We build small four-wheel goods carriers, each fitted to one customer's site. We need their steered front axle: a beam carrying both front wheels, steered electrically through a rack.

1. Volume: 20 axles a year. Cost aim: 1,500 euros each, without wheels.
2. Each wheel carries 5 kg and takes knocks of 150 N, upward or rearward, at mid-hub. A hand leaning on the axle with 250 N, or shoving the rack with 250 N, must do no damage.
3. Each wheel steers at least 15° both ways. Lock to lock takes at most 1.5 s, with the loaded vehicle standing. The drive pushes the rack with at least 65 N in steady use.
4. The steering angle is known at switch-on, without a homing run.
5. With the power off, one person can steer by hand from the middle of the front.
6. Our wheel hubs have a 14 mm bore, 35 mm long, a 1.2 mm inner chamfer and an M6 end screw. Their flat inner faces stand 394 mm apart. From 55 mm off the wheel's axis outward, the tyre stands 10 mm inboard of that face.
7. Our spring struts bolt to Ø8 H7 eyes, bored along the axle, 225 mm apart, 31 mm above the wheel axis and 14 mm between faces. Our guide collar, made to suit the axle, stops it rolling about that line.
8. Room at any steering angle: 80 mm ahead of the wheel axis, 130 mm behind it, 100 mm high overall.
9. Mass: at most 2.5 kg without wheels.
10. Supply: 7.4 V, 5 A, with a two-way serial bus, on a three-pin 12 mm aviation plug.
11. Dry, dusty floors, −10 to 40 °C. The chassis keeps hands away under power.
12. The drive can be exchanged with hand tools, with the axle in the vehicle.

The designer's answer:

## What the brief fixes first

The hub faces are 197 mm from the centre plane. A kingpin fork 28.5 mm wide has a nose radius of 14.25 mm. With 1.25 mm of clearance the hub face stands 15.5 mm outboard of the kingpin, so the kingpins are 363 mm apart. The wheel load then acts 33 mm outboard of the kingpin.

Three load cases follow:

- **Knock:** 49 N of weight plus 150 N, at 33 mm.
- **Scrubbing at a standstill:** 0.8 × 49 N × 33 mm = 1.3 N m a wheel. The tie rod's ratio at full lock raises the two together to about 3 N m at the left kingpin.
- **Stall against a wedged wheel.** This one sets the knuckles' sections.

## Where the tie rod and the rack can go

The drive must come out with the axle in place. The drive unit is 36.5 mm deep, so I leave 41 mm between its cover and the beam. With a 42 mm wide block this puts the rack 76 mm behind the beam's axis.

| Choice | Alternative | Why it loses |
|---|---|---|
| One servo and a tie rod | A servo at each wheel | Two stalls draw 10 A; the rail gives 5 A |
| Tie rod 59 mm ahead | The same rod behind | It would run through the block, which fills 55 to 97 mm behind |
| Rod pins 14 mm inboard of the kingpins | Parallel arms | The rod's end would reach 6.7 mm outboard; the tyre starts at 5.5 |
| Pinion and idler | Pinion straight on the rack | The servo's depth leaves it only 2 mm of tooth |
| Pinion and idler | One large gear on the same servo axis | Its tip makes the axle 104 mm high, before any roof |
| One long rack liner | Two short bushes | The tail leaves the far bush at full stroke |
| Cast beam | Beam milled from billet | A 392 × 61 × 71 mm block weighs 4.6 kg, most of it chips |

A 41 mm link joins the rack to a 109 mm arm on the left knuckle. The tie rod carries the motion to the right one.

## Getting a servo onto the rack

A low-profile servo fits across the block, but its case pushes the pinion to 5 to 11 mm behind the rack's centre. A round rack has little tooth there. A 20 mm wide idler picks the motion up at its rear end and meets the rack over almost the full tooth.

The angle must be known at switch-on. A 16-tooth pinion of module 1.75 moves the rack 88 mm a turn. I set the stops 85 mm apart, so the pinion turns 348° and a single-turn absolute encoder never repeats a reading. Software limits lie 1 mm inside each stop.

The pinion's hub runs in its own bearing, so the mesh lies between that and the servo's bearing. The servo stays loose on its cover until this bearing has centred it.

## Does one servo turn both wheels?

The servo stalls at 3.5 N m. I allow a third for steady use: 1.17 N m / 14 mm = 83 N at the rack. At the left kingpin, with a greased liner (friction 0.1) and before gear losses, this gives:

| Rack | Torque available | Needed |
|---|---|---|
| Fully out | 6.9 N m | under 3 |
| Straight ahead | 9.5 N m | under 3 |
| Fully in | 6.2 N m | about 3 |

The servo runs free at 400°/s, or 98 mm/s at the rack. At a third of its stall torque it keeps two thirds of that, 65 mm/s.

## A rack that hangs out of its guide

With the rack fully out, its pin is 91 mm outside the liner and 74 mm of the body is still guided. The link then stands at 53° and pushes sideways. The liner's reactions add up to 3.5 times that side force. Worked through, the wheels could no longer push the rack back above a friction of 0.22. Clean grease on PTFE-filled acetal stays near 0.1; how far dust lifts it has to be tested.

A pin in a slot stops the rack from rolling and ends its travel. It also passes through the liner. The liner's 0.08 mm press fit loses about 0.003 mm a degree, so at −10 °C only the pin holds it.

## Pivots, knuckles and the stall load

At stall the rack gets 250 N, and a wedged wheel puts about 28 N m on a kingpin. On the Ø14 stub that is 28 / 0.269 = 104 MPa at the shoulder, before the fillet's stress rise. The fillet raises that about 1.6 times, to 166. Cast A356 yields at about 165, and a cracked stub can shed its wheel, so both knuckles are milled from aluminium 7075-T6, which yields above 400. The tie rod carries 28.4 / 0.0594 = 480 N.

All four link pivots are alike. An M6 bolt clamps two flanged steel sleeves in a fork, and the tongue turns on them in a stock bush. The bolt never works as a bearing. The kingpins are Ø12 in flanged composite bushes. A circlip holds each one from below, and a punch drives it out from above.

The knock bends the Ø28 beam at the strut lugs by 199 N × 102 mm = 20 N m, or 9 MPa. The load doesn't set that diameter. A plain round bar also gives the guide collar a seat.

## Making twenty a year

The cost aim settled the beam. It is long and branched, and a sand pattern saves kilograms of chips. At the knuckles strength overrules the cost: milling a pair turns about 2 kg of plate into chips. The block is compact and full of related bores, so it is milled.

| Pieces | Material | Process | What it asks of the shape |
|---|---|---|---|
| Beam | aluminium A356, T6 | sand cast, then milled | 1° draft; blends at the roots |
| Knuckles | aluminium 7075-T6 | milled from plate | 1° walls for a tapered cutter; blends at the roots |
| Rack block, servo cover | aluminium 6061-T6 | milled, anodised | corner radii for the cutter |
| Tie rod, short link | aluminium 6061-T6 | milled from flat bar | two set-ups |
| Rack | aluminium 7075-T6 | turned, milled, teeth cut, hard anodised | round body |
| Pinion, idler | 16MnCr5 | turned, hobbed, case hardened, ground | journals ground after hardening |
| Kingpins | stainless 420 | turned, hardened, ground | plain outside |
| Pivot sleeves | 42CrMo4 | turned, nickel plated | one pattern, eight off |
| Liner, knob | acetal | turned, then milled | – |
| Stop pin | stainless 303 | turned | head shut in by the neck |
| Nut plates | stainless 304 | laser cut, tapped | flat |

A steel rack would add almost 0.5 kg (93 cm³ of body) and take the axle to about 2.6 kg, over the limit. Servo, bearings, bushes, circlips, socket and fasteners are bought.

## Wiring, assembly and service

The servo's three wires end on a socket in the same cover. No cable crosses a moving joint.

1. Press the bushes into the knuckles and the link; fit the knuckles with kingpins, circlips and set screws.
2. Press in the liner, slide in the rack, drop in the stop pin.
3. Build and mesh the whole drive on its cover, slide it into the block, screw it down, then tighten the servo's screws.
4. Bolt the block to the beam's neck. This shuts the stop pin in.
5. Bolt on the tie rod with its knob, then the short link.
6. Push the rack to both stops and store the limits. Any tooth will do.

To exchange the drive, pull the plug, undo four cover screws, draw the unit toward the beam, over which its socket passes, and lift it out. Fit the new one as in step 3, then repeat step 6.

## Check against the brief

The brake named under the weak spots is the chassis's, not the axle's, but must work before a carrier first drives.

| Need | Verdict |
|---|---|
| Cost | Not costed. The cast beam, stock bushes and a hobby-class servo serve it; the milled knuckles work against it. Quotes for 20 axles must settle it before release |
| 5 kg and 150 N a wheel | Met: 9 MPa in the beam at the lugs, which yields at about 165, and 13 in the stub, above 400; a rearward knock asks at most 82 N of the rack, and the servo stalls at 250 |
| 250 N hand | Met on the knob (105 MPa in the tie rod, about twice that at the screw hole's edge; 6061-T6 yields at about 275). On the block the neck bears 13 MPa, but the thin roof isn't shown to hold: its bending has to be worked out. Met by the sum on the rack: it equals the servo's stall, which against a wedged wheel puts 104 × 1.6 = 166 MPa on the stub's fillet, under half its yield; still to be tested |
| 15° each way | Met: the least is 18.3°, at the right wheel |
| 1.5 s lock to lock | Met: 83 mm / 65 mm/s = 1.3 s |
| 65 N on the rack | Met: 83 N, or about 75 after 5% loss in each mesh |
| Angle at switch-on | Met: 348° of the encoder's 360° |
| Steering by hand | To be tested; it depends on how easily the servo back-drives. If it is too stiff, the drive needs a release |
| Hubs and struts | Met in size: stubs Ø14 × 35 mm with a 1.2 mm blend and M6, shoulders 394 mm apart; eyes Ø8 H7, 225 mm apart, 31 mm up, 14 mm thick. The stub's tolerance must still be set to the hub's bore |
| Room | Met: 69 mm of 80 ahead, 118 of 130 behind, 89 of 100 high |
| 2.5 kg | Estimated at about 2.16 kg; to be weighed |
| Supply | Met: 7.4 V, 5 A at stall, serial bus, three-pin GX12 socket |
| Dust, −10 to 40 °C | To be tested, with the servo's own heat at 40 °C |
| Drive exchange | Met: a 36.5 mm deep unit leaves through a 41 mm gap, by hex key |

The weak spots come from my own choices and stay open:

- The outer wheel turns more than the inner: 21.8° against 19.7° at left lock. The tyres scrub. The 14 mm offset is more than the tyre needs and must come down.
- With the rack fully out, liner friction leaves only 57 N of the 83 along the rack at the link.
- The rack has no boots, which it must get if dust drives the liner's friction toward 0.22, and the toe can't be adjusted.
- There is no servo saver or brake. The steering holds only under power, and a carrier that loses it on the move can swerve into someone. The chassis must brake by itself when the power fails, or when the servo's angle goes missing or strays from its command; the brake then needs a hand release for pushing. The buyer has yet to agree to this.
- The milled knuckles cost more chips and machine time than castings would.
- The block's roof thins to 1.7 mm over the pinion and 1.5 mm over the cover's edge. If it can't bear the hand, it must be thickened; the height limit leaves 11 mm.

design.py (build123d, millimetres) builds the pieces and their assembly, and ends with product, the parts list, where each made piece names the folder of its shop programs. Its other words: bodies: what moves as one, the first standing still; joins: how the copies of a body hold; joints: a tree, each at 0 in the pose drawn; flexible: thin and springy; stops: copies that meet at the end of a range; loops: pins that close a linkage; couples: gears, screws, belts and cables; cables: drawn only; order: each copy with the way it comes from, and how far; show: about six seconds of the product at work; stands: false if it is held, hung or bolted down; mounted: what a wall, door or bench holds; part_of: the larger machine; carries: the load of its use; yearly: how many are made in a year; spec: the ratings, loads, sizes and flows of such a product; drives: what moves each axis; tools: tool points with their payload. Part 1 of 2:

FILE: design.py
"""Rack-driven steering axle of a small carrier chassis.

A servo in the rack block turns a pinion, an idler slides the rack, a short link swings
the left knuckle and a tie rod carries the motion to the right one.
X runs along the beam, Y toward the tie rod, Z up. Heights count from the beam's axis.
"""
import math

from build123d import *


# Linkage, between centres
KINGPIN_SPAN = 363
TIE_SPAN = 335
TIE_ARM = 61
STEER_ARM = 109
LINK_SPAN = 41
RACK_BACK = 76  # rack's axis behind the kingpins
RACK_PIN = 100  # rack's pin left of the centre plane, steering straight
RACK_OUT, RACK_IN = 47, 38  # stroke to the stops: a little over 20 degrees each way
STOP_MARGIN = 1  # the servo's limits end the stroke so far short of each stop

# Shop sizes
DRAFT = 1  # degrees, on the beam's walls that stay as cast, and on the knuckles', for a tapered cutter
LEAD = 0.4  # lead-in chamfer
BEVEL = 0.7  # on hexagons and the ends of teeth
WIDE_LEAD = 1  # lead-in of the beam's forks and the liner's seat
FORK_LEAD_L, FORK_LEAD_R = 8, 5.5  # a fork's lead-in runs round its nose, so far back from the pin, and out on this radius
RUN = 0.03  # comes off a pin that runs in a bush or slips into a bore
PITCH = {3: 0.5, 4: 0.7, 5: 0.8, 6: 1}  # metric coarse threads
CLEAR = {3: 3.4, 5: 5.5}

# Beam
BEAM_D = 28
FORK_W, FORK_H, FORK_BACK = 28.5, 53, 38  # its back from the kingpin
FORK_GAP, FORK_THROAT, FORK_R = 36, 29, 10
LUG_SPAN, LUG_T, LUG_R, LUG_Z = 225, 14, 13, 31
LUG_BLEND, LUG_WAIST = 10, 25  # the flanks run out to the beam from the waist
LUG_SUNK = 0.05  # the blends run out just under the bar's skin
LUG_HOLE = 8  # H7, for the spring strut's bolt; the reamer passes over the fork
LUG_FACE_Z, LUG_STEP = 24, 0.1  # both faces are milled from this height up, just under the cast skin
NECK_W, NECK_H, NECK_END = 30.5, 15.5, 44  # at the parting; its shoulder behind the beam's axis
SPIGOT_W, SPIGOT_L, SPIGOT_PLAY = 10, 3, 0.06  # locates and clocks the block
NECK_SCREW_SPAN, NECK_SCREW_L, NECK_SCREW_SEAT, NECK_SCREW_BORE = 16, 50, 6, 9.5  # M5

# Kingpins
KINGPIN_D, KINGPIN_BORE, KINGPIN_BORE_L = 12, 8, 20  # a tube, so that the fork's hole stays open
KINGPIN_DRIFT_D = 6  # the rest of the bore: a punch on this step drives the pin out
KINGPIN_ROOF, KINGPIN_FLOAT = 2, 0.2  # of the upper cheek, over the pin's end; between pin and circlip
CLIP_GROOVE_D, CLIP_GROOVE_W, CLIP_EDGE = 12.5, 1.1, 1.2  # DIN 472 12 x 1, under the pin
CLIP_T, CLIP_B, CLIP_LUG, CLIP_GAP, CLIP_HOLE = 1, 1.7, 3.4, 3.6, 1.5
SET_SCREW_L = 8  # M4; it only keeps the pin from turning
KING_BUSH_OD, KING_BUSH_L, KING_BUSH_FLANGE, BUSH_WALL = 14, 9, 20, 1  # ISO 3547
KING_BUSH_LEAD = BUSH_WALL  # the seat's chamfer clears the bend under the bush's flange
END_FLOAT = 0.3  # of a barrel or tongue, with the flanges beside it, in its fork

# Knuckles
BARREL_D = 21.3  # on the plane of the arms
BOSS_D, BOSS_END = 18, 15.5
STUB_D, STUB_END = 14, 50.5
STUB_THREAD_L = 12  # M6, for the wheel's end screw
STUB_BLEND = 1.2  # at the stub's shoulder; the wheel's hub needs a chamfer of this size
ARM_W, ARM_T = 12.4, 10
TIE_ARM_BEND, STEER_ARM_BEND = 21, 160  # centre-line radii
PAD_W, PAD_H, PAD_L, PAD_X = 16, 16, 12.7, 1.8  # root of the curved arm; inboard of the kingpin
ARM_SUNK = 2  # the curved arm starts inside its pad, across its whole width
ARM_BLEND, BOSS_BLEND = 5, 2.5  # fillets round the roots of the arms and the stub's boss
EYE_D = 15

# Link pivots, all four alike: an M6 bolt clamps both cheeks on two flanged sleeves, and the tongue turns on these.
# At 7 N m (5.8 kN) the cheeks bear 220 MPa under head and nut, where they are left bare, and 70 MPa on the flanges.
CLEVIS_H, CLEVIS_GAP = 23, 12.5
PIVOT_HOLE, PIVOT_LEAD = 6.1, 0.3
PIVOT_L, PIVOT_AF, PIVOT_HEAD = 30, 10, 4  # ISO 4017 M6, 8.8
NUT_H = 6  # ISO 7042 M6, all-metal lock nut
SLEEVE_D, SLEEVE_FLANGE_D, SLEEVE_FLANGE_T = 8, 13, 1
SLEEVE_PLAY = 0.06  # of the pair in the fork, until the nut draws the cheeks in
SLEEVE_TAPER = 0.1  # lead-in of the end on which the two sleeves meet
LINK_BUSH_OD, LINK_BUSH_L = 10, 10  # ISO 3547, one in each tongue

# Tie rod and knob
TIE_D, TIE_W = 16, 13.4
TIE_FORK_L, TIE_THROAT = 24, 20  # from the pin
TIE_BLEND = 2  # where the rod meets its forks
KNOB_D, KNOB_TOP, KNOB_SKIRT, KNOB_PLAY = 20, 19, 1, 0.1
KNOB_SCREW_L, KNOB_SCREW_SEAT, KNOB_SCREW_BORE, KNOB_THREAD_L = 16, 2, 6, 7  # M3

# Short link
LINK_W, LINK_FORK_L, LINK_THROAT, LINK_TAIL = 19, 28, 24, 8

# Rack
RACK_D, RACK_PLAY = 32, 0.25  # the liner's bore closes by 0.09 when it is pressed in
RACK_TAIL, RACK_ROOT = 65, -52  # ends of the round body
RACK_FORK_W = 19.5
RACK_FLARE, RACK_THROAT = 6.5, -53  # root of the fork
RACK_LAST_GAP, RACK_GAPS = 62, 21
STOP_D, STOP_SLOT_W, STOP_SLOT_DEPTH = 6, 6.1, 4  # keeps the rack from rolling
STOP_HEAD_D, STOP_HEAD_H, STOP_HEAD_PLAY, STOP_TIP_GAP = 8, 2.5, 0.2, 0.5

# From stop to stop the pinion turns 348 degrees, so each place of the rack has its own reading of the servo's encoder.
MODULE, PRESSURE_ANGLE, BACKLASH = 1.75, 20, 0.12
PINION_TEETH, PINION_SHIFT, PINION_OD, PINION_W = 16, 0, 31, 6
PINION_RECESS_D, PINION_RECESS = 14, 1.3  # clears the servo's collar
HUB_D, HUB_BEARING_OD, HUB_L, HUB_RING = 20, 27, 4, 22.2  # sealed 6704 bearing; it shuts the bottom of the port
HUB_SHOULDER_D, HUB_BORE, HUB_BORE_R = 21.6, 14, 0.8  # the pinion's screw lies in the bore
IDLER_TEETH, IDLER_SHIFT, IDLER_OD, IDLER_W = 10, 0.35, 21.9, 20
IDLER_SHOULDER_D = 7
BEARING_FLOAT = 0.25  # behind the hub's bearing, and behind the idler's in the cover
JOURNAL_GRIP = 0.005  # k5, on hub and idler
BEARING_ID, BEARING_OD, BEARING_W, BEARING_RING = 5, 13, 4, 7.6  # 695
BEARING_RELIEF_D, BEARING_RELIEF = 10, 1
GEAR_GAP = 0.5  # beside each gear's face

# Rack block
BLOCK_LEFT, BLOCK_RIGHT, BLOCK_W, BLOCK_TOP = -59, 48, 42, 62.5
SERVO_AT, PORT_D = (3, 45), 26  # the open port lies on the servo's axis
SADDLE_W, SADDLE_H = 33, 19  # meets the neck
SADDLE_BLEND = 10.5  # under the saddle
LINER_OD, LINER_GRIP, LINER_SET_BACK = 36, 0.08, 3  # set back for the pivot's nut
LIP_D, LIP_W = 33, 2  # stops the liner
LINER_HOLE = 7  # the stop pin keeps the liner in place by it when cold slackens the press fit
LINER_NOTCH_W, LINER_NOTCH_L = 6, 3  # the key of the press's mandrel clocks the liner by it
ROOM_LEFT, ROOM_RIGHT, ROOM_LOW, ROOM_HIGH, ROOM_R = -47, 37, 21, 58, 5.5  # for the drive
PINION_ROOM_D, IDLER_ROOM_D = 31.6, 24

# Servo cover
COVER_LEFT, COVER_RIGHT, COVER_LOW, COVER_HIGH = -56.5, 46, 10.5, 61
COVER_T, COVER_R, COVER_PLAY = 3, 5.5, 0.06
COVER_SCREWS = [(x, z) for x in (-51.5, 41.5) for z in (18, 53)]
COVER_SCREW_L, COVER_THREAD_L, COUNTERSINK_D = 8, 6, 6.8  # ISO 10642 M3
COVER_SKIN, SERVO_PLAY = 1.5, 0.4  # under the servo's floor; round its case, so that it can line up with the pinion's bearing
WELL_RELIEF_W, WELL_RELIEF_L, WELL_R = 4.6, 25, 2.2  # for the case's corners
POST_L, POST_R, LEAD_WAY_W = 8, 1, 4.4
SERVO_SCREW_L = 25  # ISO 10642 M3, from outside, through post and ear into a nut plate
NUT_PLATE_W, NUT_PLATE_L, NUT_PLATE_T, NUT_PLATE_R = 8, 18, 3, 1
BEARING_BOSS_D = 18
SOCKET_AT, SOCKET_HOLE, SOCKET_SEAT_D = (28, 29.5), 12.2, 16  # its nut and thread stand clear of the cover, for spanner and fingers

# Low-profile servo with the standard ear holes and 25-tooth spline
SERVO_L, SERVO_W, SERVO_UP, SERVO_DOWN, SERVO_NOSE = 40.4, 20, 6.5, 17, 10.1
EAR_L, EAR_T, EAR_PITCH_X, EAR_PITCH_Y, EAR_HOLE = 54.5, 2.5, 49.5, 10, 4.4
COLLAR_D, COLLAR_H, OUTPUT_D, OUTPUT_SUNK = 13, 1.5, 8, 2
SPLINE_TEETH, SPLINE_OD, SPLINE_ID, SPLINE_L, SPLINE_PLAY = 25, 5.9, 5.4, 3.8, 0.04
OUTPUT_THREAD_L, PINION_SCREW_L = 6, 6
BUTTON_D, BUTTON_H, WASHER_D, WASHER_T = 5.7, 1.65, 9, 0.8  # ISO 7380 M3 with a captive washer; the head is a plain disc
WIRE_D, WIRE_Z = 1.3, 4  # the lead leaves so far above the floor
WIRE_BEND, WIRE_SLEEVE = 6, 2.5  # first bend's radius; straight length at each solder cup
SERVO_VOLTS, SERVO_AMPS = 7.4, 5  # at stall
SERVO_STALL, SERVO_SPEED = 3.5, 400  # N m, and degrees a second running free: 66% efficient

# GX12 panel socket
SOCKET_RING = 3  # pins on the circle
SOCKET_PC = 5.4  # pins' circle
SOCKET_PIND = 1  # pin diameter
SOCKET_THREAD = 12  # thread, pitch 1 mm
SOCKET_FRONT = 9.5  # from the panel's back to the front end
SOCKET_FLANGE = 15  # flange diameter
SOCKET_FT = 2  # flange thickness
SOCKET_REAR = 12  # diameter behind the flange
SOCKET_BACK = 6.5  # from the panel's back to the insert's end
SOCKET_CUP = 3.5  # length of the solder cups
SOCKET_L = 19.5  # length overall
SOCKET_INSIDE = 9.6  # bore for the plug
SOCKET_NUT = 14  # nut across flats
SOCKET_NUTT = 2  # nut thickness
SOCKET_PANEL = 2  # of the cover, where the nut clamps it

# Pivots, as (x, y) when steering straight
AXLE_Z = FORK_H / 2
KINGPIN_X = KINGPIN_SPAN / 2
TIE_IN = (KINGPIN_SPAN - TIE_SPAN) / 2
TIE_Y = math.sqrt(TIE_ARM**2 - TIE_IN**2)
REACH = math.hypot(KINGPIN_X - RACK_PIN, RACK_BACK)  # left kingpin to the rack's pin
STEER_ANGLE = math.atan2(-RACK_BACK, KINGPIN_X - RACK_PIN) - math.acos((REACH**2 + STEER_ARM**2 - LINK_SPAN**2) / (2 * REACH * STEER_ARM))
STEER_EYE = (STEER_ARM * math.cos(STEER_ANGLE), STEER_ARM * math.sin(STEER_ANGLE))  # from the left kingpin
PIN_A, PIN_B = (TIE_SPAN / 2, TIE_Y), (-TIE_SPAN / 2, TIE_Y)
PIN_C, PIN_D = (-KINGPIN_X, 0), (KINGPIN_X, 0)
PIN_E, PIN_F = (STEER_EYE[0] - KINGPIN_X, STEER_EYE[1]), (-RACK_PIN, -RACK_BACK)
LINK_ANGLE = math.degrees(math.atan2(PIN_F[1] - PIN_E[1], PIN_F[0] - PIN_E[0]))
BARREL_H = FORK_GAP - 2 * BUSH_WALL - END_FLOAT
TONGUE_T = CLEVIS_GAP - 2 * SLEEVE_FLANGE_T - END_FLOAT
SLEEVE_L = (CLEVIS_GAP - SLEEVE_PLAY) / 2
KINGPIN_DEPTH = FORK_H - KINGPIN_ROOF  # of its bore, from the fork's underside
KINGPIN_L = KINGPIN_DEPTH - CLIP_EDGE - CLIP_T - KINGPIN_FLOAT
SET_SCREW_Z = (FORK_H + FORK_GAP) / 4
SADDLE_END = RACK_BACK - NECK_END  # from the rack's axis
STOP_SEAT = SADDLE_END - SPIGOT_L - STOP_HEAD_H
STOP_SLOT_FLOOR = RACK_D / 2 - STOP_SLOT_DEPTH
STOP_PIN_L = STOP_SEAT - STOP_SLOT_FLOOR - STOP_TIP_GAP
LINER_LEFT, LINER_RIGHT = BLOCK_LEFT + LINER_SET_BACK, BLOCK_RIGHT - LIP_W
ALPHA = math.radians(PRESSURE_ANGLE)
TOOTH_PITCH = math.pi * MODULE


def involute(angle):
    return math.tan(angle) - angle


def centre_distance(teeth, shift):
    """Of two shifted gears, from the sums of their teeth and of their shifts."""
    wanted, angle = involute(ALPHA) + 2 * shift * math.tan(ALPHA) / teeth, ALPHA
    for _ in range(8):
        angle -= (involute(angle) - wanted) / math.tan(angle) ** 2
    return MODULE * teeth / 2 * math.cos(ALPHA) / math.cos(angle)


# The drive: heights above the rack's axis, depths from the cover's outer face
PITCH_LINE = RACK_D / 2 - MODULE
CENTRES = centre_distance(PINION_TEETH + IDLER_TEETH, PINION_SHIFT + IDLER_SHIFT)
IDLER_Z = PITCH_LINE + MODULE * (IDLER_TEETH / 2 + IDLER_SHIFT)
IDLER_X = SERVO_AT[0] - math.sqrt(CENTRES**2 - (SERVO_AT[1] - IDLER_Z) ** 2)
IDLER_AT = (IDLER_X, IDLER_Z)
SERVO_MID = SERVO_NOSE - SERVO_L / 2  # middle of the case, from the output
EAR_HOLES = [(SERVO_MID + x * EAR_PITCH_X / 2, y * EAR_PITCH_Y / 2) for x in (-1, 1) for y in (-1, 1)]
POST_HOLES = [(SERVO_AT[0] + x, SERVO_AT[1] + y) for x, y in EAR_HOLES]
NUT_PLATES = [(SERVO_AT[0] + SERVO_MID + x * EAR_PITCH_X / 2, SERVO_AT[1]) for x in (-1, 1)]
POST_TOP = COVER_SKIN + GEAR_GAP + SERVO_DOWN
PINION_DEPTH = POST_TOP + SERVO_UP + GEAR_GAP
ROOM_DEPTH = PINION_DEPTH + PINION_W + GEAR_GAP
IDLER_DEPTH = ROOM_DEPTH - GEAR_GAP - IDLER_W
BEARING_BOSS_TOP = IDLER_DEPTH - GEAR_GAP
SPLINE_FOOT = SERVO_UP + GEAR_GAP + PINION_RECESS
IDLER_MM = TOOTH_PITCH * IDLER_TEETH / 360  # of rack, a degree
SERVO_MM = TOOTH_PITCH * PINION_TEETH / 360
MESH_OFFSET = (RACK_LAST_GAP - IDLER_X) % TOOTH_PITCH  # from under the idler to the next gap
IDLER_TURN = -90 + MESH_OFFSET / IDLER_MM
MESH_ANGLE = math.degrees(math.atan2(IDLER_Z - SERVO_AT[1], IDLER_X - SERVO_AT[0]))  # from the pinion to the idler
PINION_TURN = MESH_ANGLE + (180 - (IDLER_TURN - MESH_ANGLE) * IDLER_TEETH) / PINION_TEETH

UP = (Align.CENTER, Align.CENTER, Align.MIN)
DOWN = (Align.CENTER, Align.CENTER, Align.MAX)


# Features that several pieces share. Holes go down from the current locations.
def bore(d, depth, lead=LEAD):
    Cylinder(d / 2, depth, align=DOWN, mode=Mode.SUBTRACT)
    if lead:
        Cone(d / 2, d / 2 + lead, lead, align=DOWN, mode=Mode.SUBTRACT)


def tapped_hole(d, depth):
    """A blind thread, drilled three pitches deeper."""
    bore(d, depth, 0)
    bore(d - PITCH[d], depth + 3 * PITCH[d], 0)


def bearing_seat(depth):
    bore(BEARING_OD, depth)
    bore(BEARING_RELIEF_D, depth + BEARING_RELIEF, 0)


def pivot_holes(*xs):
    """Through both cheeks of a fork, from below."""
    with Locations(*[Location((x, 0, -CLEVIS_H / 2), (180, 0, 0)) for x in xs]):
        bore(PIVOT_HOLE, CLEVIS_H, PIVOT_LEAD)


def fork_lead_in(width, gap, lead=LEAD):
    """What the lead-in takes off the inner edges of both cheeks. The pin is the origin, and the fork opens toward -X."""
    half, z, out = width / 2, gap / 2, FORK_LEAD_R - lead
    with BuildPart() as cut:
        with BuildLine():
            JernArc((0, half), (-1, 0), half, 180)
            Line((0, half), (FORK_LEAD_L, half))
            Line((0, -half), (FORK_LEAD_L, -half))
            JernArc((FORK_LEAD_L, half), (1, 0), out, 90)
            JernArc((FORK_LEAD_L, -half), (1, 0), out, -90)
        with BuildSketch(Plane.XZ.offset(-half - out)):
            with Locations((FORK_LEAD_L + out, z)):
                Polygon((2 * lead, -lead), (-lead, -lead), (-lead, 2 * lead), align=None)
        sweep()
        mirror(about=Plane.XY)
    return cut.part


def bush_seat(at, d, height, lead=LEAD):
    """Right through, with a lead-in on both faces."""
    with Locations(Location((*at, height / 2)), Location((*at, -height / 2), (180, 0, 0))):
        bore(d, height, lead)


def panel(left, right, low, high, radius):
    with BuildSketch() as outline:
        with Locations(((left + right) / 2, (low + high) / 2)):
            RectangleRounded(right - left, high - low, radius)
    return outline.sketch


# Beam: sand cast, parted on the plane of the kingpins
def fork_outline():
    """The right fork seen from above; its back is drafted."""
    back, half = KINGPIN_X - FORK_BACK, FORK_W / 2
    with BuildSketch() as outline:
        with BuildLine():
            Polyline((KINGPIN_X, half), (back, half), (back - half * math.tan(math.radians(DRAFT)), 0), (back, -half), (KINGPIN_X, -half))
            ThreePointArc((KINGPIN_X, -half), (KINGPIN_X + half, 0), (KINGPIN_X, half))
        make_face()
    return outline.sketch


def fork_gap():
    """The right fork's gap seen from behind."""
    return panel(KINGPIN_X - FORK_THROAT, KINGPIN_X + FORK_W, -FORK_GAP / 2, FORK_GAP / 2, FORK_R)


def lug_outline():
    """A spring lug seen along the beam."""
    r = BEAM_D / 2 - LUG_SUNK
    with BuildSketch() as outline:
        with BuildLine():
            Polyline((-LUG_R, LUG_Z), (-LUG_R, LUG_WAIST), (LUG_SUNK - r, 0), (r - LUG_SUNK, 0), (LUG_R, LUG_WAIST), (LUG_R, LUG_Z))
            ThreePointArc((LUG_R, LUG_Z), (0, LUG_Z + LUG_R), (-LUG_R, LUG_Z))
        make_face()
    return outline.sketch


def lug():
    """A spring lug as cast, with its blends, about the beam's axis; its faces are drafted."""
    r, cheek = BEAM_D / 2 - LUG_SUNK, LUG_T / 2 + LUG_STEP
    ridge = cheek + r * math.tan(math.radians(DRAFT))
    foot = cheek + LUG_BLEND
    with BuildPart() as ear:
        with BuildSketch(Plane.XZ):
            with BuildLine():
                Polyline((cheek, r + LUG_BLEND), (0, r + LUG_BLEND), (0, 0), (foot, 0), (foot, r))
                RadiusArc((foot, r), (cheek, r + LUG_BLEND), LUG_BLEND)
            make_face()
            mirror(about=Plane.YZ)
        revolve(axis=Axis.X)
        with BuildSketch():
            Polygon((ridge, 0), (cheek, r), (-cheek, r), (-ridge, 0), (-cheek, -r), (cheek, -r), align=None)
        extrude(amount=LUG_Z + 2 * LUG_R)
        extrude(Plane.YZ * lug_outline(), amount=2 * foot, both=True, mode=Mode.INTERSECT)
    return ear.part


def beam_trunk(neck_end):
    """Bar, lugs and neck, as cast."""
    ear = lug()
    with BuildPart() as trunk:
        Cylinder(BEAM_D / 2, KINGPIN_SPAN - FORK_BACK - FORK_THROAT, rotation=(0, 90, 0))
        with GridLocations(LUG_SPAN, 0, 2, 1):
            add(ear)
        with BuildSketch(Plane.XZ):
            Rectangle(NECK_W, NECK_H)
        extrude(amount=neck_end, taper=DRAFT)
    return trunk.part


def spigot_outline(play=0):
    with BuildSketch() as outline:
        SlotCenterToCenter(NECK_SCREW_SPAN, SPIGOT_W - play)
    return outline.sketch


def make_beam():
    lead_in = fork_lead_in(FORK_W, FORK_GAP, WIDE_LEAD)
    with BuildPart() as fork:
        extrude(fork_outline(), amount=FORK_H / 2, both=True)
        extrude(Plane.XZ * fork_gap(), amount=FORK_W, both=True, mode=Mode.SUBTRACT)
        with Locations(Location((KINGPIN_X, 0, 0), (0, 0, 180))):
            add(lead_in, mode=Mode.SUBTRACT)
        with Locations(Location((KINGPIN_X, 0, -FORK_H / 2), (180, 0, 0))):
            bore(KINGPIN_D, KINGPIN_DEPTH)
            bore(KINGPIN_BORE, FORK_H, 0)
            with Locations((0, 0, -CLIP_EDGE)):
                bore(CLIP_GROOVE_D, CLIP_GROOVE_W, 0)
        with Locations(Location((KINGPIN_X, FORK_W / 2, SET_SCREW_Z), (-90, 0, 0))):
            bore(4, FORK_W / 2, 0)
        mirror(about=Plane.YZ)
    with BuildPart() as beam:
        add(beam_trunk(NECK_END))
        add(fork.part)
        extrude(Plane.XZ.offset(NECK_END) * spigot_outline(SPIGOT_PLAY), amount=SPIGOT_L - SPIGOT_PLAY)
        chamfer(beam.faces().sort_by(Axis.Y)[0].edges(), LEAD)
        with Locations(*[Location((x * NECK_SCREW_SPAN / 2, BEAM_D / 2, 0), (-90, 0, 0)) for x in (-1, 1)]):
            bore(NECK_SCREW_BORE, BEAM_D / 2 + NECK_SCREW_SEAT, 0)
            bore(CLEAR[5], BEAM_D / 2 + NECK_END + SPIGOT_L, 0)
        with GridLocations(LUG_SPAN, 0, 2, 1):
            with Locations(*[(x * LUG_T, 0, LUG_FACE_Z) for x in (-1, 1)]):
                Box(LUG_T, 2 * BEAM_D, 2 * LUG_R, align=UP, mode=Mode.SUBTRACT)
            with Locations((0, 0, LUG_Z)):
                Cylinder(LUG_HOLE / 2, 2 * LUG_T, rotation=(0, 90, 0), mode=Mode.SUBTRACT)
    return beam.part


def make_kingpin():
    with BuildPart() as pin:
        Cylinder((KINGPIN_D - RUN) / 2, KINGPIN_L, align=UP)
        chamfer(pin.edges().filter_by(GeomType.CIRCLE), LEAD)
        with Locations((0, 0, KINGPIN_L)):
            bore(KINGPIN_BORE, KINGPIN_BORE_L, 0)
            bore(KINGPIN_DRIFT_D, KINGPIN_L, 0)
    return pin.part


# Knuckles: milled from both sides, which meet on the plane of the arms. side is -1 for the left one.
def knuckle_eyes(side):
    return [(-side * TIE_IN, TIE_Y)] + [STEER_EYE] * (side < 0)


def curved_strip(start, end, radius):
    """An arm's outline along an arc; a positive radius bends it to the right."""
    with BuildSketch() as strip:
        with BuildLine():
            RadiusArc(start, end, radius)
        trace(line_width=ARM_W)
    return strip.sketch


def root_edges(half):
    """Where an arm or boss has just been joined to its wall, above the plane of the arms."""
    return half.edges(Select.NEW).filter_by_position(Axis.Z, LEAD, BARREL_H)


def steer_arm():
    """The upper half of the curved arm on its pad; the root's fillet runs out over the pad's top and sides."""
    with BuildPart() as arm:
        extrude(curved_strip((PAD_X, ARM_SUNK - PAD_L), STEER_EYE, -STEER_ARM_BEND), amount=ARM_T / 2, dir=(0, 0, 1), taper=DRAFT)
        mirror(about=Plane.XY)
        split(bisect_by=Plane.XY)
        with BuildSketch():
            with Locations((PAD_X, -PAD_L / 2)):
                Rectangle(2 * PAD_W, PAD_L)
        extrude(amount=PAD_H, taper=DRAFT)
        fillet(root_edges(arm), ARM_BLEND)
        with BuildSketch():
            with Locations((PAD_X - PAD_W, -PAD_L / 2), (PAD_X + PAD_W, -PAD_L / 2)):
                Rectangle(PAD_W, PAD_L + 2 * ARM_BLEND)
        extrude(amount=PAD_H, taper=-DRAFT, mode=Mode.SUBTRACT)
        split(bisect_by=Plane.XY.offset(PAD_H / 2), keep=Keep.BOTTOM)
    return arm.part


def knuckle_body(side):
    """Without its holes and the stub's fillet and lead-in."""
    knee = TIE_Y - math.sqrt(TIE_ARM_BEND**2 - (TIE_ARM_BEND - TIE_IN) ** 2)
    with BuildPart() as half:
        with BuildSketch():
            Circle(BARREL_D / 2)
        extrude(amount=BARREL_H / 2, taper=DRAFT)
        with BuildSketch():
            Rectangle(ARM_W, knee, align=(Align.CENTER, Align.MIN))
            add(curved_strip((0, knee), (-side * TIE_IN, TIE_Y), -side * TIE_ARM_BEND))
        extrude(amount=ARM_T / 2, taper=DRAFT)
        fillet(root_edges(half), ARM_BLEND)
        if side < 0:
            add(steer_arm())
        with BuildSketch(Plane.YZ):
            Circle(BOSS_D / 2)
            split(bisect_by=Plane.XZ, keep=Keep.BOTTOM)
        extrude(amount=side * BOSS_END)
        fillet(root_edges(half), BOSS_BLEND)
        with BuildSketch():
            with Locations(*knuckle_eyes(side)):
                Circle(EYE_D / 2)
        extrude(amount=TONGUE_T / 2, taper=DRAFT)
        mirror(about=Plane.XY)
        with Locations(Location((0, 0, 0), (0, side * 90, 0))):
            Cylinder(STUB_D / 2, STUB_END, align=UP)
    return half.part


def knuckle(side):
    with BuildPart() as part:
        add(knuckle_body(side))
        shoulder = part.faces().filter_by(Axis.X).sort_by_distance((side * BOSS_END, 0, 0))[0]
        fillet(shoulder.inner_wires()[0].edges(), STUB_BLEND)
        chamfer(part.faces().sort_by(Axis.X)[-(side > 0)].edges(), LEAD)
        with Locations(Location((side * STUB_END, 0, 0), (0, side * 90, 0))):
            tapped_hole(6, STUB_THREAD_L)
        bush_seat((0, 0), KING_BUSH_OD, BARREL_H, KING_BUSH_LEAD)
        for eye in knuckle_eyes(side):
            bush_seat(eye, LINK_BUSH_OD, TONGUE_T)
    return part.part


def make_left_knuckle():
    return knuckle(-1)


def make_right_knuckle():
    return knuckle(1)


# Links
def tie_rod_outline():
    with BuildSketch() as outline:
        SlotCenterToCenter(TIE_SPAN, TIE_W)
    return outline.sketch


def make_tie_rod():
    shoulder, end = TIE_SPAN / 2 - TIE_FORK_L, TIE_SPAN / 2 + TIE_W
    lead_in = fork_lead_in(TIE_W, CLEVIS_GAP)
    with BuildPart() as rod:
        with BuildSketch():
            with BuildLine():
                FilletPolyline((0, TIE_D / 2), (shoulder, TIE_D / 2), (shoulder, CLEVIS_H), radius=TIE_BLEND)
                Polyline((shoulder, CLEVIS_H), (end, CLEVIS_H), (end, 0), (0, 0), (0, TIE_D / 2))
            make_face()
            mirror(about=Plane.YZ)
        revolve(axis=Axis.X)
        extrude(tie_rod_outline(), amount=CLEVIS_H / 2, both=True, mode=Mode.INTERSECT)
        with GridLocations(TIE_SPAN, 0, 2, 1):
            Box(2 * TIE_THROAT, 2 * TIE_W, CLEVIS_GAP, mode=Mode.SUBTRACT)
        with PolarLocations(-TIE_SPAN / 2, 2):
            add(lead_in, mode=Mode.SUBTRACT)
        pivot_holes(-TIE_SPAN / 2, TIE_SPAN / 2)
        with Locations(Location((0, 0, -TIE_D / 2), (180, 0, 0))):
            bore(KNOB_SCREW_BORE, TIE_D / 2 - KNOB_SCREW_SEAT, 0)
            bore(CLEAR[3], TIE_D, 0)
    return rod.part


def make_knob():
    """It sits astride the tie rod; the origin is on the rod's axis."""
    with BuildPart() as knob:
        with Locations((0, 0, -KNOB_SKIRT)):
            Cylinder(KNOB_D / 2, KNOB_TOP + KNOB_SKIRT, align=UP)
        with BuildSketch(Plane.YZ):
            Circle(TIE_D / 2)
            Rectangle(TIE_W + KNOB_PLAY, TIE_D, mode=Mode.INTERSECT)
        extrude(amount=KNOB_D, both=True, mode=Mode.SUBTRACT)
        with Locations(Location((0, 0, 0), (180, 0, 0))):
            tapped_hole(3, TIE_D / 2 + KNOB_THREAD_L)
    return knob.part


def link_outline():
    with BuildSketch() as outline:
        Circle(LINK_W / 2)
        Rectangle(LINK_SPAN + LINK_TAIL, LINK_W, align=(Align.MIN, Align.CENTER))
    return outline.sketch


def make_short_link():
    """The fork's pin is the origin; the tongue lies along X."""
    lead_in = fork_lead_in(LINK_W, CLEVIS_GAP)
    with BuildPart() as link:
        extrude(link_outline(), amount=CLEVIS_H / 2, both=True)
        with Locations(*[(LINK_FORK_L, 0, z * (TONGUE_T + CLEVIS_H) / 2) for z in (-1, 1)]):
            Box(LINK_SPAN, 2 * LINK_W, CLEVIS_H, align=(Align.MIN, Align.CENTER, Align.CENTER), mode=Mode.SUBTRACT)
        chamfer(link.faces().sort_by(Axis.X)[-1].edges().filter_by(Axis.Y), LEAD)
        Box(2 * LINK_THROAT, 2 * LINK_W, CLEVIS_GAP, mode=Mode.SUBTRACT)
        add(lead_in, mode=Mode.SUBTRACT)
        pivot_holes(0)
        bush_seat((LINK_SPAN, 0), LINK_BUSH_OD, TONGUE_T)
    return link.part


def make_pivot_sleeve():
    """It meets its twin on z = 0; the flange is the tongue's thrust face"""
    with BuildPart() as sleeve:
        Cone((SLEEVE_D - RUN) / 2 - SLEEVE_TAPER, (SLEEVE_D - RUN) / 2, LEAD, align=UP)
        with Locations((0, 0, SLEEVE_L)):
            Cylinder((SLEEVE_D - RUN) / 2, SLEEVE_L - LEAD, align=DOWN)
            Cylinder(SLEEVE_FLANGE_D / 2, SLEEVE_FLANGE_T, align=DOWN)
            chamfer(sleeve.edges().sort_by(Axis.Z)[-1], LEAD)
            bore(PIVOT_HOLE, SLEEVE_L, PIVOT_LEAD)
    return sleeve.part


# Rack and block: their origins lie on the rack's axis, in the centre plane
def rack_fork_outline(width, round_end):
    """The rack seen from above (round end) or from behind, with the fork flaring into the body."""
    half, nose, wide = width / 2, -RACK_PIN - RACK_FORK_W / 2, RACK_D
    with BuildSketch() as outline:
        with BuildLine():
            start = (-RACK_PIN if round_end else nose - 1, half)
            FilletPolyline(start, (RACK_ROOT, half), (RACK_ROOT, wide), radius=RACK_FLARE)
            Polyline((RACK_ROOT, wide), (RACK_TAIL + 1, wide), (RACK_TAIL + 1, 0), (start[0], 0), start)
        make_face()
        mirror(about=Plane.XZ)
        if round_end:
            with Locations((-RACK_PIN, 0)):
                Circle(half)
    return outline.sketch


def make_rack():
    nose, flank = -RACK_PIN - RACK_FORK_W / 2, math.tan(ALPHA)
    root, mouth = TOOTH_PITCH / 4 - 1.25 * MODULE * flank + BACKLASH / 2, TOOTH_PITCH / 4 + 2 * MODULE * flank + BACKLASH / 2
    lead_in = fork_lead_in(RACK_FORK_W, CLEVIS_GAP)
    with BuildPart() as rack:
        with BuildSketch(Plane.YZ.offset(nose - 1)):
            Circle((RACK_D - RACK_PLAY) / 2)
        extrude(amount=RACK_TAIL - nose + 1)
        chamfer(rack.edges().sort_by(Axis.X)[-1], LEAD)
        extrude(rack_fork_outline(RACK_FORK_W, True), amount=RACK_D, both=True, mode=Mode.INTERSECT)
        extrude(Plane.XZ * rack_fork_outline(CLEVIS_H, False), amount=RACK_D, both=True, mode=Mode.INTERSECT)
        with BuildSketch(Plane.XZ):
            SlotCenterPoint((-RACK_PIN, 0), (RACK_THROAT - CLEVIS_GAP / 2, 0), CLEVIS_GAP)
            with Locations(*[(RACK_LAST_GAP - k * TOOTH_PITCH, PITCH_LINE) for k in range(RACK_GAPS)]):
                Polygon((-root, -1.25 * MODULE), (root, -1.25 * MODULE), (mouth, 2 * MODULE), (-mouth, 2 * MODULE), align=None)
        extrude(amount=RACK_D, both=True, mode=Mode.SUBTRACT)
        extrude(Plane.XZ.offset(-STOP_SLOT_FLOOR) * stop_slot(), amount=-RACK_D, mode=Mode.SUBTRACT)
        with Locations((-RACK_PIN, 0, 0)):
            add(lead_in, mode=Mode.SUBTRACT)
        pivot_holes(-RACK_PIN)
    return rack.part


def stop_slot():
    with BuildSketch() as slot:
        with Locations(((RACK_OUT - RACK_IN) / 2, 0)):
            SlotOverall(RACK_OUT + RACK_IN + STOP_D, STOP_SLOT_W)
    return slot.sketch


def block_section(saddle):
    """Across the rack: flat on top, half round below; with the saddle where the neck meets it."""
    with BuildSketch() as section:
        Circle(BLOCK_W / 2)
        Rectangle(BLOCK_W, BLOCK_TOP, align=(Align.CENTER, Align.MIN))
        if saddle:
            Rectangle(SADDLE_END, SADDLE_H, align=(Align.MIN, Align.CENTER))
            fillet(section.vertices().group_by(Axis.Y)[0].sort_by(Axis.X)[-2], SADDLE_BLEND)
    return section.sketch


def drive_room():
    with BuildSketch() as room:
        add(panel(ROOM_LEFT, ROOM_RIGHT, ROOM_LOW, ROOM_HIGH, ROOM_R))
        with Locations(SERVO_AT):
            Circle(PINION_ROOM_D / 2)
        with Locations(IDLER_AT):
            Circle(IDLER_ROOM_D / 2)
    return room.sketch


def cover_outline(play=0):
    return panel(COVER_LEFT + play / 2, COVER_RIGHT - play / 2, COVER_LOW + play / 2, COVER_HIGH - play / 2, COVER_R)


def make_rack_block():
    inward = Plane.XZ.offset(-BLOCK_W / 2)  # the face toward the beam
    with BuildPart() as block:
        extrude(Plane.YZ.offset(BLOCK_LEFT) * block_section(False), amount=BLOCK_RIGHT - BLOCK_LEFT)
        extrude(Plane.YZ * block_section(True), amount=SADDLE_W / 2, both=True)
        with Locations(Location((BLOCK_LEFT, 0, 0), (0, -90, 0))):
            bore(LINER_OD, LINER_RIGHT - BLOCK_LEFT, WIDE_LEAD)
            bore(LIP_D, BLOCK_RIGHT - BLOCK_LEFT, 0)
        extrude(inward * drive_room(), amount=ROOM_DEPTH, mode=Mode.SUBTRACT)
        extrude(inward * cover_outline(), amount=COVER_T, mode=Mode.SUBTRACT)
        with Locations(*[Location((x, BLOCK_W / 2 - COVER_T, z), (-90, 0, 0)) for x, z in COVER_SCREWS]):
            tapped_hole(3, COVER_THREAD_L)
        with Locations(Location((IDLER_X, BLOCK_W / 2 - ROOM_DEPTH, IDLER_Z), (-90, 0, 0))):
            bearing_seat(BEARING_W)
        with Locations(Location((SERVO_AT[0], BLOCK_W / 2 - ROOM_DEPTH, SERVO_AT[1]), (-90, 0, 0))):
            bore(HUB_BEARING_OD, HUB_L + BEARING_FLOAT)
            bore(PORT_D, BLOCK_W - ROOM_DEPTH, 0)
        extrude(Plane.XZ.offset(-SADDLE_END) * spigot_outline(), amount=SPIGOT_L, mode=Mode.SUBTRACT)
        with Locations(Location((0, SADDLE_END, 0), (-90, 0, 0))):
            bore(STOP_HEAD_D, SADDLE_END - STOP_SEAT, 0)
            bore(STOP_D, SADDLE_END, 0)
            with GridLocations(NECK_SCREW_SPAN, 0, 2, 1):
                bore(5, SADDLE_END, 0)
    return block.part


def make_liner():
    """One long bush for the rack, with a window for the idler"""
    with BuildPart() as liner:
        with BuildSketch(Plane.YZ.offset(LINER_LEFT)):
            Circle((LINER_OD + LINER_GRIP) / 2)
            Circle(RACK_D / 2, mode=Mode.SUBTRACT)
        extrude(amount=LINER_RIGHT - LINER_LEFT)
        chamfer(liner.edges().filter_by(GeomType.CIRCLE), LEAD)
        with Locations((IDLER_X, 0, IDLER_Z)):
            Box(IDLER_ROOM_D, 2 * LINER_OD, IDLER_ROOM_D, mode=Mode.SUBTRACT)
        with BuildSketch():
            with Locations((LINER_LEFT - LINER_NOTCH_W / 2, 0)):
                SlotOverall(2 * LINER_NOTCH_L + LINER_NOTCH_W, LINER_NOTCH_W)
        extrude(amount=LINER_OD, mode=Mode.SUBTRACT)
        with Locations(Location((0, LINER_OD, 0), (-90, 0, 0))):
            bore(LINER_HOLE, LINER_OD, 0)
    return liner.part


def make_stop_pin():
    """The neck shuts its head in"""
    with BuildPart() as pin:
        Cylinder((STOP_D - RUN) / 2, STOP_PIN_L, align=DOWN)
        chamfer(pin.edges().sort_by(Axis.Z)[0], LEAD)
        Cylinder((STOP_HEAD_D - STOP_HEAD_PLAY) / 2, STOP_HEAD_H, align=UP)
    return pin.part


# Drive. The cover's outer face is z = 0, and z points into the block.
def cover_posts():
    """Under the servo's ears; the lead passes between the right two."""
    x, y = SERVO_AT[0] + SERVO_MID, SERVO_AT[1]
    inner = SERVO_L / 2 + SERVO_PLAY
    return [
        panel(x - inner - POST_L, x - inner, y - SERVO_W / 2, y + SERVO_W / 2, POST_R),
        panel(x + inner, x + inner + POST_L, y - SERVO_W / 2, y - LEAD_WAY_W / 2, POST_R),
        panel(x + inner, x + inner + POST_L, y + LEAD_WAY_W / 2, y + SERVO_W / 2, POST_R),
    ]


def cover_well():
    length = SERVO_L + 2 * SERVO_PLAY
    with BuildSketch() as well:
        with Locations((SERVO_AT[0] + SERVO_MID, SERVO_AT[1])):
            Rectangle(length, SERVO_W + 2 * SERVO_PLAY)
            with GridLocations(length - WELL_RELIEF_W, 0, 2, 1):
                RectangleRounded(WELL_RELIEF_W, WELL_RELIEF_L, WELL_R)
    return well.sketch


def make_servo_cover():
    with BuildPart() as cover:
        extrude(cover_outline(COVER_PLAY), amount=COVER_T)
        chamfer(cover.faces().sort_by(Axis.Z)[-1].edges(), LEAD)
        for post in cover_posts():
            extrude(post, amount=POST_TOP)
        with Locations(IDLER_AT):
            Cylinder(BEARING_BOSS_D / 2, BEARING_BOSS_TOP, align=UP)
        extrude(Plane.XY.offset(COVER_SKIN) * cover_well(), amount=COVER_T, mode=Mode.SUBTRACT)
        with Locations((*IDLER_AT, BEARING_BOSS_TOP)):
            bearing_seat(BEARING_W + BEARING_FLOAT)
        with Locations((*SOCKET_AT, COVER_T)):
            bore(SOCKET_SEAT_D, COVER_T - SOCKET_PANEL, 0)
            bore(SOCKET_HOLE, COVER_T, 0)
        with Locations(*[Location((x, y, 0), (180, 0, 0)) for x, y in COVER_SCREWS + POST_HOLES]):
            bore(CLEAR[3], POST_TOP, (COUNTERSINK_D - CLEAR[3]) / 2)
    return cover.part


def make_nut_plate():
    """Lies on one of the servo's ears"""
    with BuildPart() as plate:
        with BuildSketch():
            RectangleRounded(NUT_PLATE_W, NUT_PLATE_L, NUT_PLATE_R)
        extrude(amount=NUT_PLATE_T)
        with GridLocations(0, EAR_PITCH_Y, 1, 2):
            Hole(3 / 2)  # M3
    return plate.part


def gear_outline(teeth, shift, outside):
    """Involute teeth, the first on the X axis."""
    pitch, tip = MODULE * teeth / 2, outside / 2
    base, root = pitch * math.cos(ALPHA), pitch - (1.25 - shift) * MODULE
    at_base = (math.pi / 2 + 2 * shift * math.tan(ALPHA) - BACKLASH / MODULE) / teeth + involute(ALPHA)

    def on_flank(r):
        angle = at_base - involute(math.acos(min(base / r, 1)))
        return r * math.cos(angle), r * math.sin(angle)

    flank = [on_flank(base + (tip - base) * (k / 5) ** 2) for k in range(6)]
    with BuildSketch() as tooth:
        with BuildLine():
            Line((0, 0), flank[0])
            Spline(*flank)
            mirror(about=Plane.XZ)
            ThreePointArc(flank[-1], (tip, 0), (flank[-1][0], -flank[-1][1]))
        make_face()
    with BuildSketch() as outline:
        Circle(root)
        with PolarLocations(0, teeth):
            add(tooth.sketch)
    return outline.sketch


def spline_points(play=0):
    """Corners of the servo's 25-tooth spline."""
    radii = ((SPLINE_OD + play) / 2, (SPLINE_ID + play) / 2)
    return [(radii[k % 2] * math.cos(k * math.pi / SPLINE_TEETH), radii[k % 2] * math.sin(k * math.pi / SPLINE_TEETH)) for k in range(2 * SPLINE_TEETH)]


def gear_rim(teeth, shift, outside, width):
    """The teeth's ends are bevelled, so that they slide into mesh."""
    with BuildPart() as rim:
        Cylinder(outside / 2, width, align=UP)
        chamfer(rim.edges().filter_by(GeomType.CIRCLE), BEVEL)
        extrude(gear_outline(teeth, shift, outside + LEAD), amount=width, dir=(0, 0, 1), mode=Mode.INTERSECT)
    return rim.part


def make_pinion():
    """Its hub runs in a bearing in the port, so that the mesh lies between that and the servo's own."""
    rim = gear_rim(PINION_TEETH, PINION_SHIFT, PINION_OD, PINION_W)
    with BuildPart() as pinion:
        with Locations((0, 0, PINION_W)):
            Cylinder((HUB_D + JOURNAL_GRIP) / 2, GEAR_GAP + HUB_L, align=UP)
            chamfer(pinion.edges().sort_by(Axis.Z)[-1], LEAD)
            Cylinder(HUB_SHOULDER_D / 2, GEAR_GAP, align=UP)
        add(rim)
        with Locations((0, 0, PINION_W + GEAR_GAP + HUB_L)):
            bore(HUB_BORE, GEAR_GAP + HUB_L, 0)
        fillet(pinion.edges(Select.LAST).filter_by(GeomType.CIRCLE).sort_by(Axis.Z)[0], HUB_BORE_R)
        with Locations(Location((0, 0, 0), (180, 0, 0))):
            bore(PINION_RECESS_D, PINION_RECESS, 0)
            with Locations((0, 0, -PINION_RECESS)):
                bore(SPLINE_ID, LEAD)
        with BuildSketch():
            Polygon(*spline_points(SPLINE_PLAY), align=None)
        extrude(amount=PINION_W, mode=Mode.SUBTRACT)
    return pinion.part


def make_idler():
    """Cut on its own shaft."""
    rim = gear_rim(IDLER_TEETH, IDLER_SHIFT, IDLER_OD, IDLER_W)
    with BuildPart() as idler:
        with Locations((0, 0, IDLER_W / 2)):
            Cylinder((BEARING_ID + JOURNAL_GRIP) / 2, IDLER_W + 2 * (GEAR_GAP + BEARING_W))
            chamfer(idler.edges().filter_by(GeomType.CIRCLE), LEAD)
            Cylinder(IDLER_SHOULDER_D / 2, IDLER_W + 2 * GEAR_GAP)
        add(rim)
    return idler.part


# Bought parts
def make_servo_case():
    """The ears' underside is z = 0, the output's axis is Z."""
    with BuildPart() as case:
        with BuildSketch(Plane.XY.offset(-SERVO_DOWN)):
            with Locations((SERVO_MID, 0)):
                RectangleRounded(SERVO_L, SERVO_W, 1)
        extrude(amount=SERVO_DOWN + SERVO_UP)
        with BuildSketch():
            with Locations((SERVO_MID, 0)):
                RectangleRounded(EAR_L, SERVO_W, 1.6)
            with Locations(*EAR_HOLES):
                Circle(EAR_HOLE / 2, mode=Mode.SUBTRACT)
        extrude(amount=EAR_T)
        Cylinder(COLLAR_D / 2, SERVO_UP + COLLAR_H, align=UP)
        with Locations((0, 0, SERVO_UP + COLLAR_H)):
            bore(OUTPUT_D + 0.1, OUTPUT_SUNK, 0)
    return case.part


def make_servo_output():
    with BuildPart() as output:
        with BuildSketch(Plane.XY.offset(SERVO_UP + COLLAR_H - OUTPUT_SUNK)):
            Circle(OUTPUT_D / 2)
        extrude(amount=SPLINE_FOOT - SERVO_UP - COLLAR_H + OUTPUT_SUNK)
        with BuildSketch(Plane.XY.offset(SPLINE_FOOT)):
            Polygon(*spline_points(), align=None)
        extrude(amount=SPLINE_L)
        with Locations((0, 0, SPLINE_FOOT + SPLINE_L)):
            bore(3, OUTPUT_THREAD_L - 0.5, 0)
    return output.part


def make_socket_shell():
    with BuildPart() as shell:
        with BuildSketch(Plane.XY.offset(-SOCKET_BACK)):
            Circle(SOCKET_REAR / 2)
        extrude(amount=SOCKET_BACK)
        with BuildSketch(Plane.XY.offset(-SOCKET_FT)):
            Circle(SOCKET_FLANGE / 2)
        extrude(amount=SOCKET_FT)
        with BuildSketch():
            Circle(SOCKET_THREAD / 2)
        extrude(amount=SOCKET_FRONT)
        chamfer(shell.faces().sort_by(Axis.Z)[-1].edges(), 0.4)
        Cylinder(SOCKET_INSIDE / 2, 3 * SOCKET_L, mode=Mode.SUBTRACT)
        with Locations((0, SOCKET_INSIDE / 2, 0)):  # the slot for the plug's key
            Box(2.2, 1.2, SOCKET_FRONT + 1, align=(Align.CENTER, Align.CENTER, Align.MIN), mode=Mode.SUBTRACT)
    return shell.part


def make_socket_insert():
    with BuildPart() as insert:
        with Locations((0, 0, -SOCKET_BACK)):
            Cylinder(SOCKET_INSIDE / 2 - 0.03, SOCKET_BACK + 1, align=(Align.CENTER, Align.CENTER, Align.MIN))
        with PolarLocations(SOCKET_PC / 2, SOCKET_RING, start_angle=90 + 180 / SOCKET_RING):
            Cylinder(SOCKET_PIND / 2 + 0.03, 3 * SOCKET_L, mode=Mode.SUBTRACT)
    return insert.part


def make_socket_pins():
    with BuildPart() as pins:
        with BuildSketch(Plane.XY.offset(-SOCKET_BACK - SOCKET_CUP)):
            with PolarLocations(SOCKET_PC / 2, SOCKET_RING, start_angle=90 + 180 / SOCKET_RING):
                Circle(SOCKET_PIND / 2)
        extrude(amount=SOCKET_L - 2)
        chamfer(pins.faces().group_by(Axis.Z)[-1].edges(), 0.2 * SOCKET_PIND)
        with BuildSketch(Plane.XY.offset(-SOCKET_BACK - SOCKET_CUP)):  # hollow ends for the solder
            with PolarLocations(SOCKET_PC / 2, SOCKET_RING, start_angle=90 + 180 / SOCKET_RING):
                Circle(0.32 * SOCKET_PIND)
        extrude(amount=SOCKET_CUP - 0.5, mode=Mode.SUBTRACT)
    return pins.part


def make_socket_nut():
    with BuildPart() as nut:
        with BuildSketch(Plane.XY.offset(SOCKET_PANEL)):
            RegularPolygon(SOCKET_NUT / 2, 6, major_radius=False)
            Circle(SOCKET_THREAD / 2 + 0.04, mode=Mode.SUBTRACT)
        extrude(amount=SOCKET_NUTT)
    return nut.part


def make_circlip():
    """As it sits in its groove; the ring thins toward its lugs."""
    outer = CLIP_GROOVE_D / 2
    reach, across = outer - CLIP_LUG + CLIP_HOLE, CLIP_GAP / 2 + CLIP_HOLE
    turn = math.asin(across / reach)
    with BuildPart() as clip:
        with BuildSketch() as flat:
            Circle(outer + CLIP_B)
            with Locations((0, -0.2 * CLIP_B)):
                Circle(outer - 0.8 * CLIP_B, mode=Mode.SUBTRACT)
            with Locations(Location((0, 0, 0), (0, 0, math.degrees(turn)))):
                with Locations((-CLIP_GAP / 4, -outer)):
                    Rectangle(2 * CLIP_HOLE + CLIP_GAP / 2, 2 * CLIP_LUG)
            mirror(about=Plane.YZ)
            Circle(outer, mode=Mode.INTERSECT)
            Rectangle(CLIP_GAP, 2 * outer, align=(Align.CENTER, Align.MAX), mode=Mode.SUBTRACT)
            fillet(flat.vertices(), 0.2 * CLIP_B)
            with Locations(*[(side * across, -reach * math.cos(turn)) for side in (-1, 1)]):
                Circle(CLIP_HOLE / 2, mode=Mode.SUBTRACT)
        extrude(amount=CLIP_T)
    return clip.part


def ring(inside, outside, length):
    with BuildPart() as part:
        Cylinder(outside / 2, length, align=UP)
        Hole(inside / 2)
    return part.part


def flanged_bush(outside, length, flange):
    """The flange lies on z = 0."""
    with BuildPart() as bush:
        Cylinder(outside / 2, length - BUSH_WALL, align=DOWN)
        chamfer(bush.edges().sort_by(Axis.Z)[0], 0.3)
        Cylinder(flange / 2, BUSH_WALL, align=UP)
        Hole(outside / 2 - BUSH_WALL)
    return bush.part


def hexagon(across_flats, height):
    with BuildPart() as blank:
        Cylinder(across_flats / math.sqrt(3) + 0.01, height, align=UP)
        chamfer(blank.edges().filter_by(GeomType.CIRCLE), BEVEL)
        with BuildSketch():
            RegularPolygon(across_flats / 2, 6, major_radius=False)
        extrude(amount=height, mode=Mode.INTERSECT)
    return blank.part


def make_pivot_nut():
    with BuildPart() as nut:
        add(hexagon(PIVOT_AF, NUT_H))
        Hole(6 / 2)  # M6
    return nut.part


def make_pivot_bolt():
    with BuildPart() as bolt:
        Cylinder(6 / 2, PIVOT_L, align=DOWN)  # M6
        chamfer(bolt.edges().sort_by(Axis.Z)[0], 0.6 * PITCH[6])
        add(hexagon(PIVOT_AF, PIVOT_HEAD))
    return bolt.part


def socket_screw(d, length, head_d, head_h, key, countersunk=False):
    """The head bears on z = 0, or lies flush with it; the shank points to -z."""
    with BuildPart() as screw:
        Cylinder(d / 2, length, align=DOWN)
        chamfer(screw.edges().sort_by(Axis.Z)[0], 0.12 * d)
        if countersunk:
            Cone(d / 2, head_d / 2, head_h, align=DOWN)
        elif head_h:
            Cylinder(head_d / 2, head_h, align=UP)
            chamfer(screw.edges().sort_by(Axis.Z)[-1], 0.1 * d)
        with BuildSketch(screw.faces().sort_by(Axis.Z)[-1]):
            RegularPolygon(key / 2, 6, major_radius=False)
        extrude(amount=-0.45 * d, mode=Mode.SUBTRACT)
    return screw.part


def make_pinion_screw():
    """Its captive washer bears on z = 0."""
    with BuildPart() as screw:
        Cylinder(WASHER_D / 2, WASHER_T, align=UP)
        with Locations((0, 0, WASHER_T)):
            add(socket_screw(3, PINION_SCREW_L, BUTTON_D, BUTTON_H, 2))
    return screw.part


def spot(pin, z=0):
    """A point on an upright pivot."""
    return [*pin, AXLE_Z + z]

def inside(at, depth, turn=0, flip=False):
    """A place in the rack block, at a depth from the cover's outer face."""
    cover = Location((0, BLOCK_W / 2 - RACK_BACK, AXLE_Z), (90, 0, 0))
    return cover * Location((*at, depth), (180 * flip, 0, turn))


if __name__ == "__main__":
    kingpin, circlip, nut_plate = make_kingpin(), make_circlip(), make_nut_plate()
    pivot_bolt, pivot_sleeve, pivot_nut = make_pivot_bolt(), make_pivot_sleeve(), make_pivot_nut()
    kingpin_bush = flanged_bush(KING_BUSH_OD, KING_BUSH_L, KING_BUSH_FLANGE)
    link_bush = ring(SLEEVE_D, LINK_BUSH_OD, LINK_BUSH_L)
    inner_ring = ring(BEARING_ID, BEARING_RING, BEARING_W)
    outer_ring = ring(BEARING_RING + 0.2, BEARING_OD, BEARING_W)
    set_screw = socket_screw(4, SET_SCREW_L, 0, 0, 2)
    neck_screw = socket_screw(5, NECK_SCREW_L, 8.5, 5, 4)
    cover_screw = socket_screw(3, COVER_SCREW_L, 6.72, 1.86, 2, countersunk=True)
    servo_screw = socket_screw(3, SERVO_SCREW_L, 6.72, 1.86, 2, countersunk=True)
    pivots, kingpins = (PIN_B, PIN_A, PIN_E, PIN_F), (PIN_C, PIN_D)
    bearings = (ROOM_DEPTH, BEARING_BOSS_TOP - BEARING_W)
    on_rack, on_tie_rod = Location((0, -RACK_BACK, AXLE_Z)), Location((0, TIE_Y, AXLE_Z))
    assembly = Compound(children=[
        Location((0, 0, AXLE_Z)) * make_beam(),  # Beam-1
        Location(spot(PIN_C)) * make_left_knuckle(),  # Left knuckle-1
        Location(spot(PIN_D)) * make_right_knuckle(),  # Right knuckle-1
        *[Location(spot(pin, KINGPIN_DEPTH - KINGPIN_L - FORK_H / 2)) * kingpin for pin in kingpins],  # Kingpin
        *[Location(spot(pin, CLIP_EDGE - FORK_H / 2)) * circlip for pin in kingpins],  # Kingpin circlip
        *[Location(spot(pin, z * BARREL_H / 2), (90 - 90 * z, 0, 0)) * kingpin_bush for pin in kingpins for z in (1, -1)],  # Kingpin bush
        *[Location(spot((x, (KINGPIN_D - RUN) / 2 + SET_SCREW_L), SET_SCREW_Z), (-90, 0, 0)) * set_screw for x, _ in kingpins],  # Set screw
        on_tie_rod * make_tie_rod(),  # Tie rod-1
        on_tie_rod * make_knob(),  # Knob-1
        on_tie_rod * Location((0, 0, -KNOB_SCREW_SEAT), (180, 0, 0)) * socket_screw(3, KNOB_SCREW_L, 5.5, 3, 2.5),  # Knob screw-1
        Location(spot(PIN_E), (0, 0, LINK_ANGLE)) * make_short_link(),  # Short link-1
        *[Location(spot(pin, -LINK_BUSH_L / 2)) * link_bush for pin in pivots],  # Link bush
        *[Location(spot(pin), (flip, 0, 0)) * pivot_sleeve for pin in pivots for flip in (0, 180)],  # Pivot sleeve
        *[Location(spot(pin, -CLEVIS_H / 2), (180, 0, 90)) * pivot_bolt for pin in pivots],  # Pivot bolt
        *[Location(spot(pin, CLEVIS_H / 2), (0, 0, 90)) * pivot_nut for pin in pivots],  # Pivot nut
        on_rack * make_rack(),  # Rack-1
        on_rack * make_rack_block(),  # Rack block-1
        on_rack * make_liner(),  # Liner-1
        on_rack * Location((0, STOP_SEAT, 0), (-90, 0, 0)) * make_stop_pin(),  # Stop pin-1
        *[Location((x * NECK_SCREW_SPAN / 2, -NECK_SCREW_SEAT, AXLE_Z), (-90, 0, 0)) * neck_screw for x in (-1, 1)],  # Neck screw
        inside((0, 0), 0) * make_servo_cover(),  # Servo cover-1
        *[inside(at, 0, flip=True) * cover_screw for at in COVER_SCREWS],  # Cover screw
        inside(SERVO_AT, POST_TOP) * make_servo_case(),  # Servo case-1
        inside(SERVO_AT, POST_TOP, PINION_TURN) * make_servo_output(),  # Servo output-1
        *[inside(at, 0, flip=True) * servo_screw for at in POST_HOLES],  # Servo screw
        *[inside(at, POST_TOP + EAR_T) * nut_plate for at in NUT_PLATES],  # Nut plate
        inside(SERVO_AT, PINION_DEPTH, PINION_TURN) * make_pinion(),  # Pinion-1
        inside(SERVO_AT, PINION_DEPTH + PINION_W) * make_pinion_screw(),  # Pinion screw-1
        inside(SERVO_AT, ROOM_DEPTH) * ring(HUB_D, HUB_RING, HUB_L),  # Hub bearing inner ring-1
        inside(SERVO_AT, ROOM_DEPTH) * ring(HUB_RING + 0.2, HUB_BEARING_OD, HUB_L),  # Hub bearing outer ring-1
        inside(IDLER_AT, IDLER_DEPTH, IDLER_TURN) * make_idler(),  # Idler-1
        *[inside(IDLER_AT, depth) * inner_ring for depth in bearings],  # Bearing inner ring
        *[inside(IDLER_AT, depth) * outer_ring for depth in bearings],  # Bearing outer ring
        inside(SOCKET_AT, SOCKET_PANEL, flip=True) * make_socket_shell(),  # Socket shell-1
        inside(SOCKET_AT, SOCKET_PANEL, flip=True) * make_socket_insert(),  # Socket insert-1
        inside(SOCKET_AT, SOCKET_PANEL, flip=True) * make_socket_pins(),  # Socket pins-1
        inside(SOCKET_AT, SOCKET_PANEL, flip=True) * make_socket_nut(),  # Socket nut-1
    ])


def copies(piece, *numbers):
    return [f"{piece}-{n}" for n in numbers]


def thread(male, d, start, end, pitch=None):
    return {"male": male, "d": d, "pitch": pitch or PITCH[d], "from": list(start), "to": list(end)}
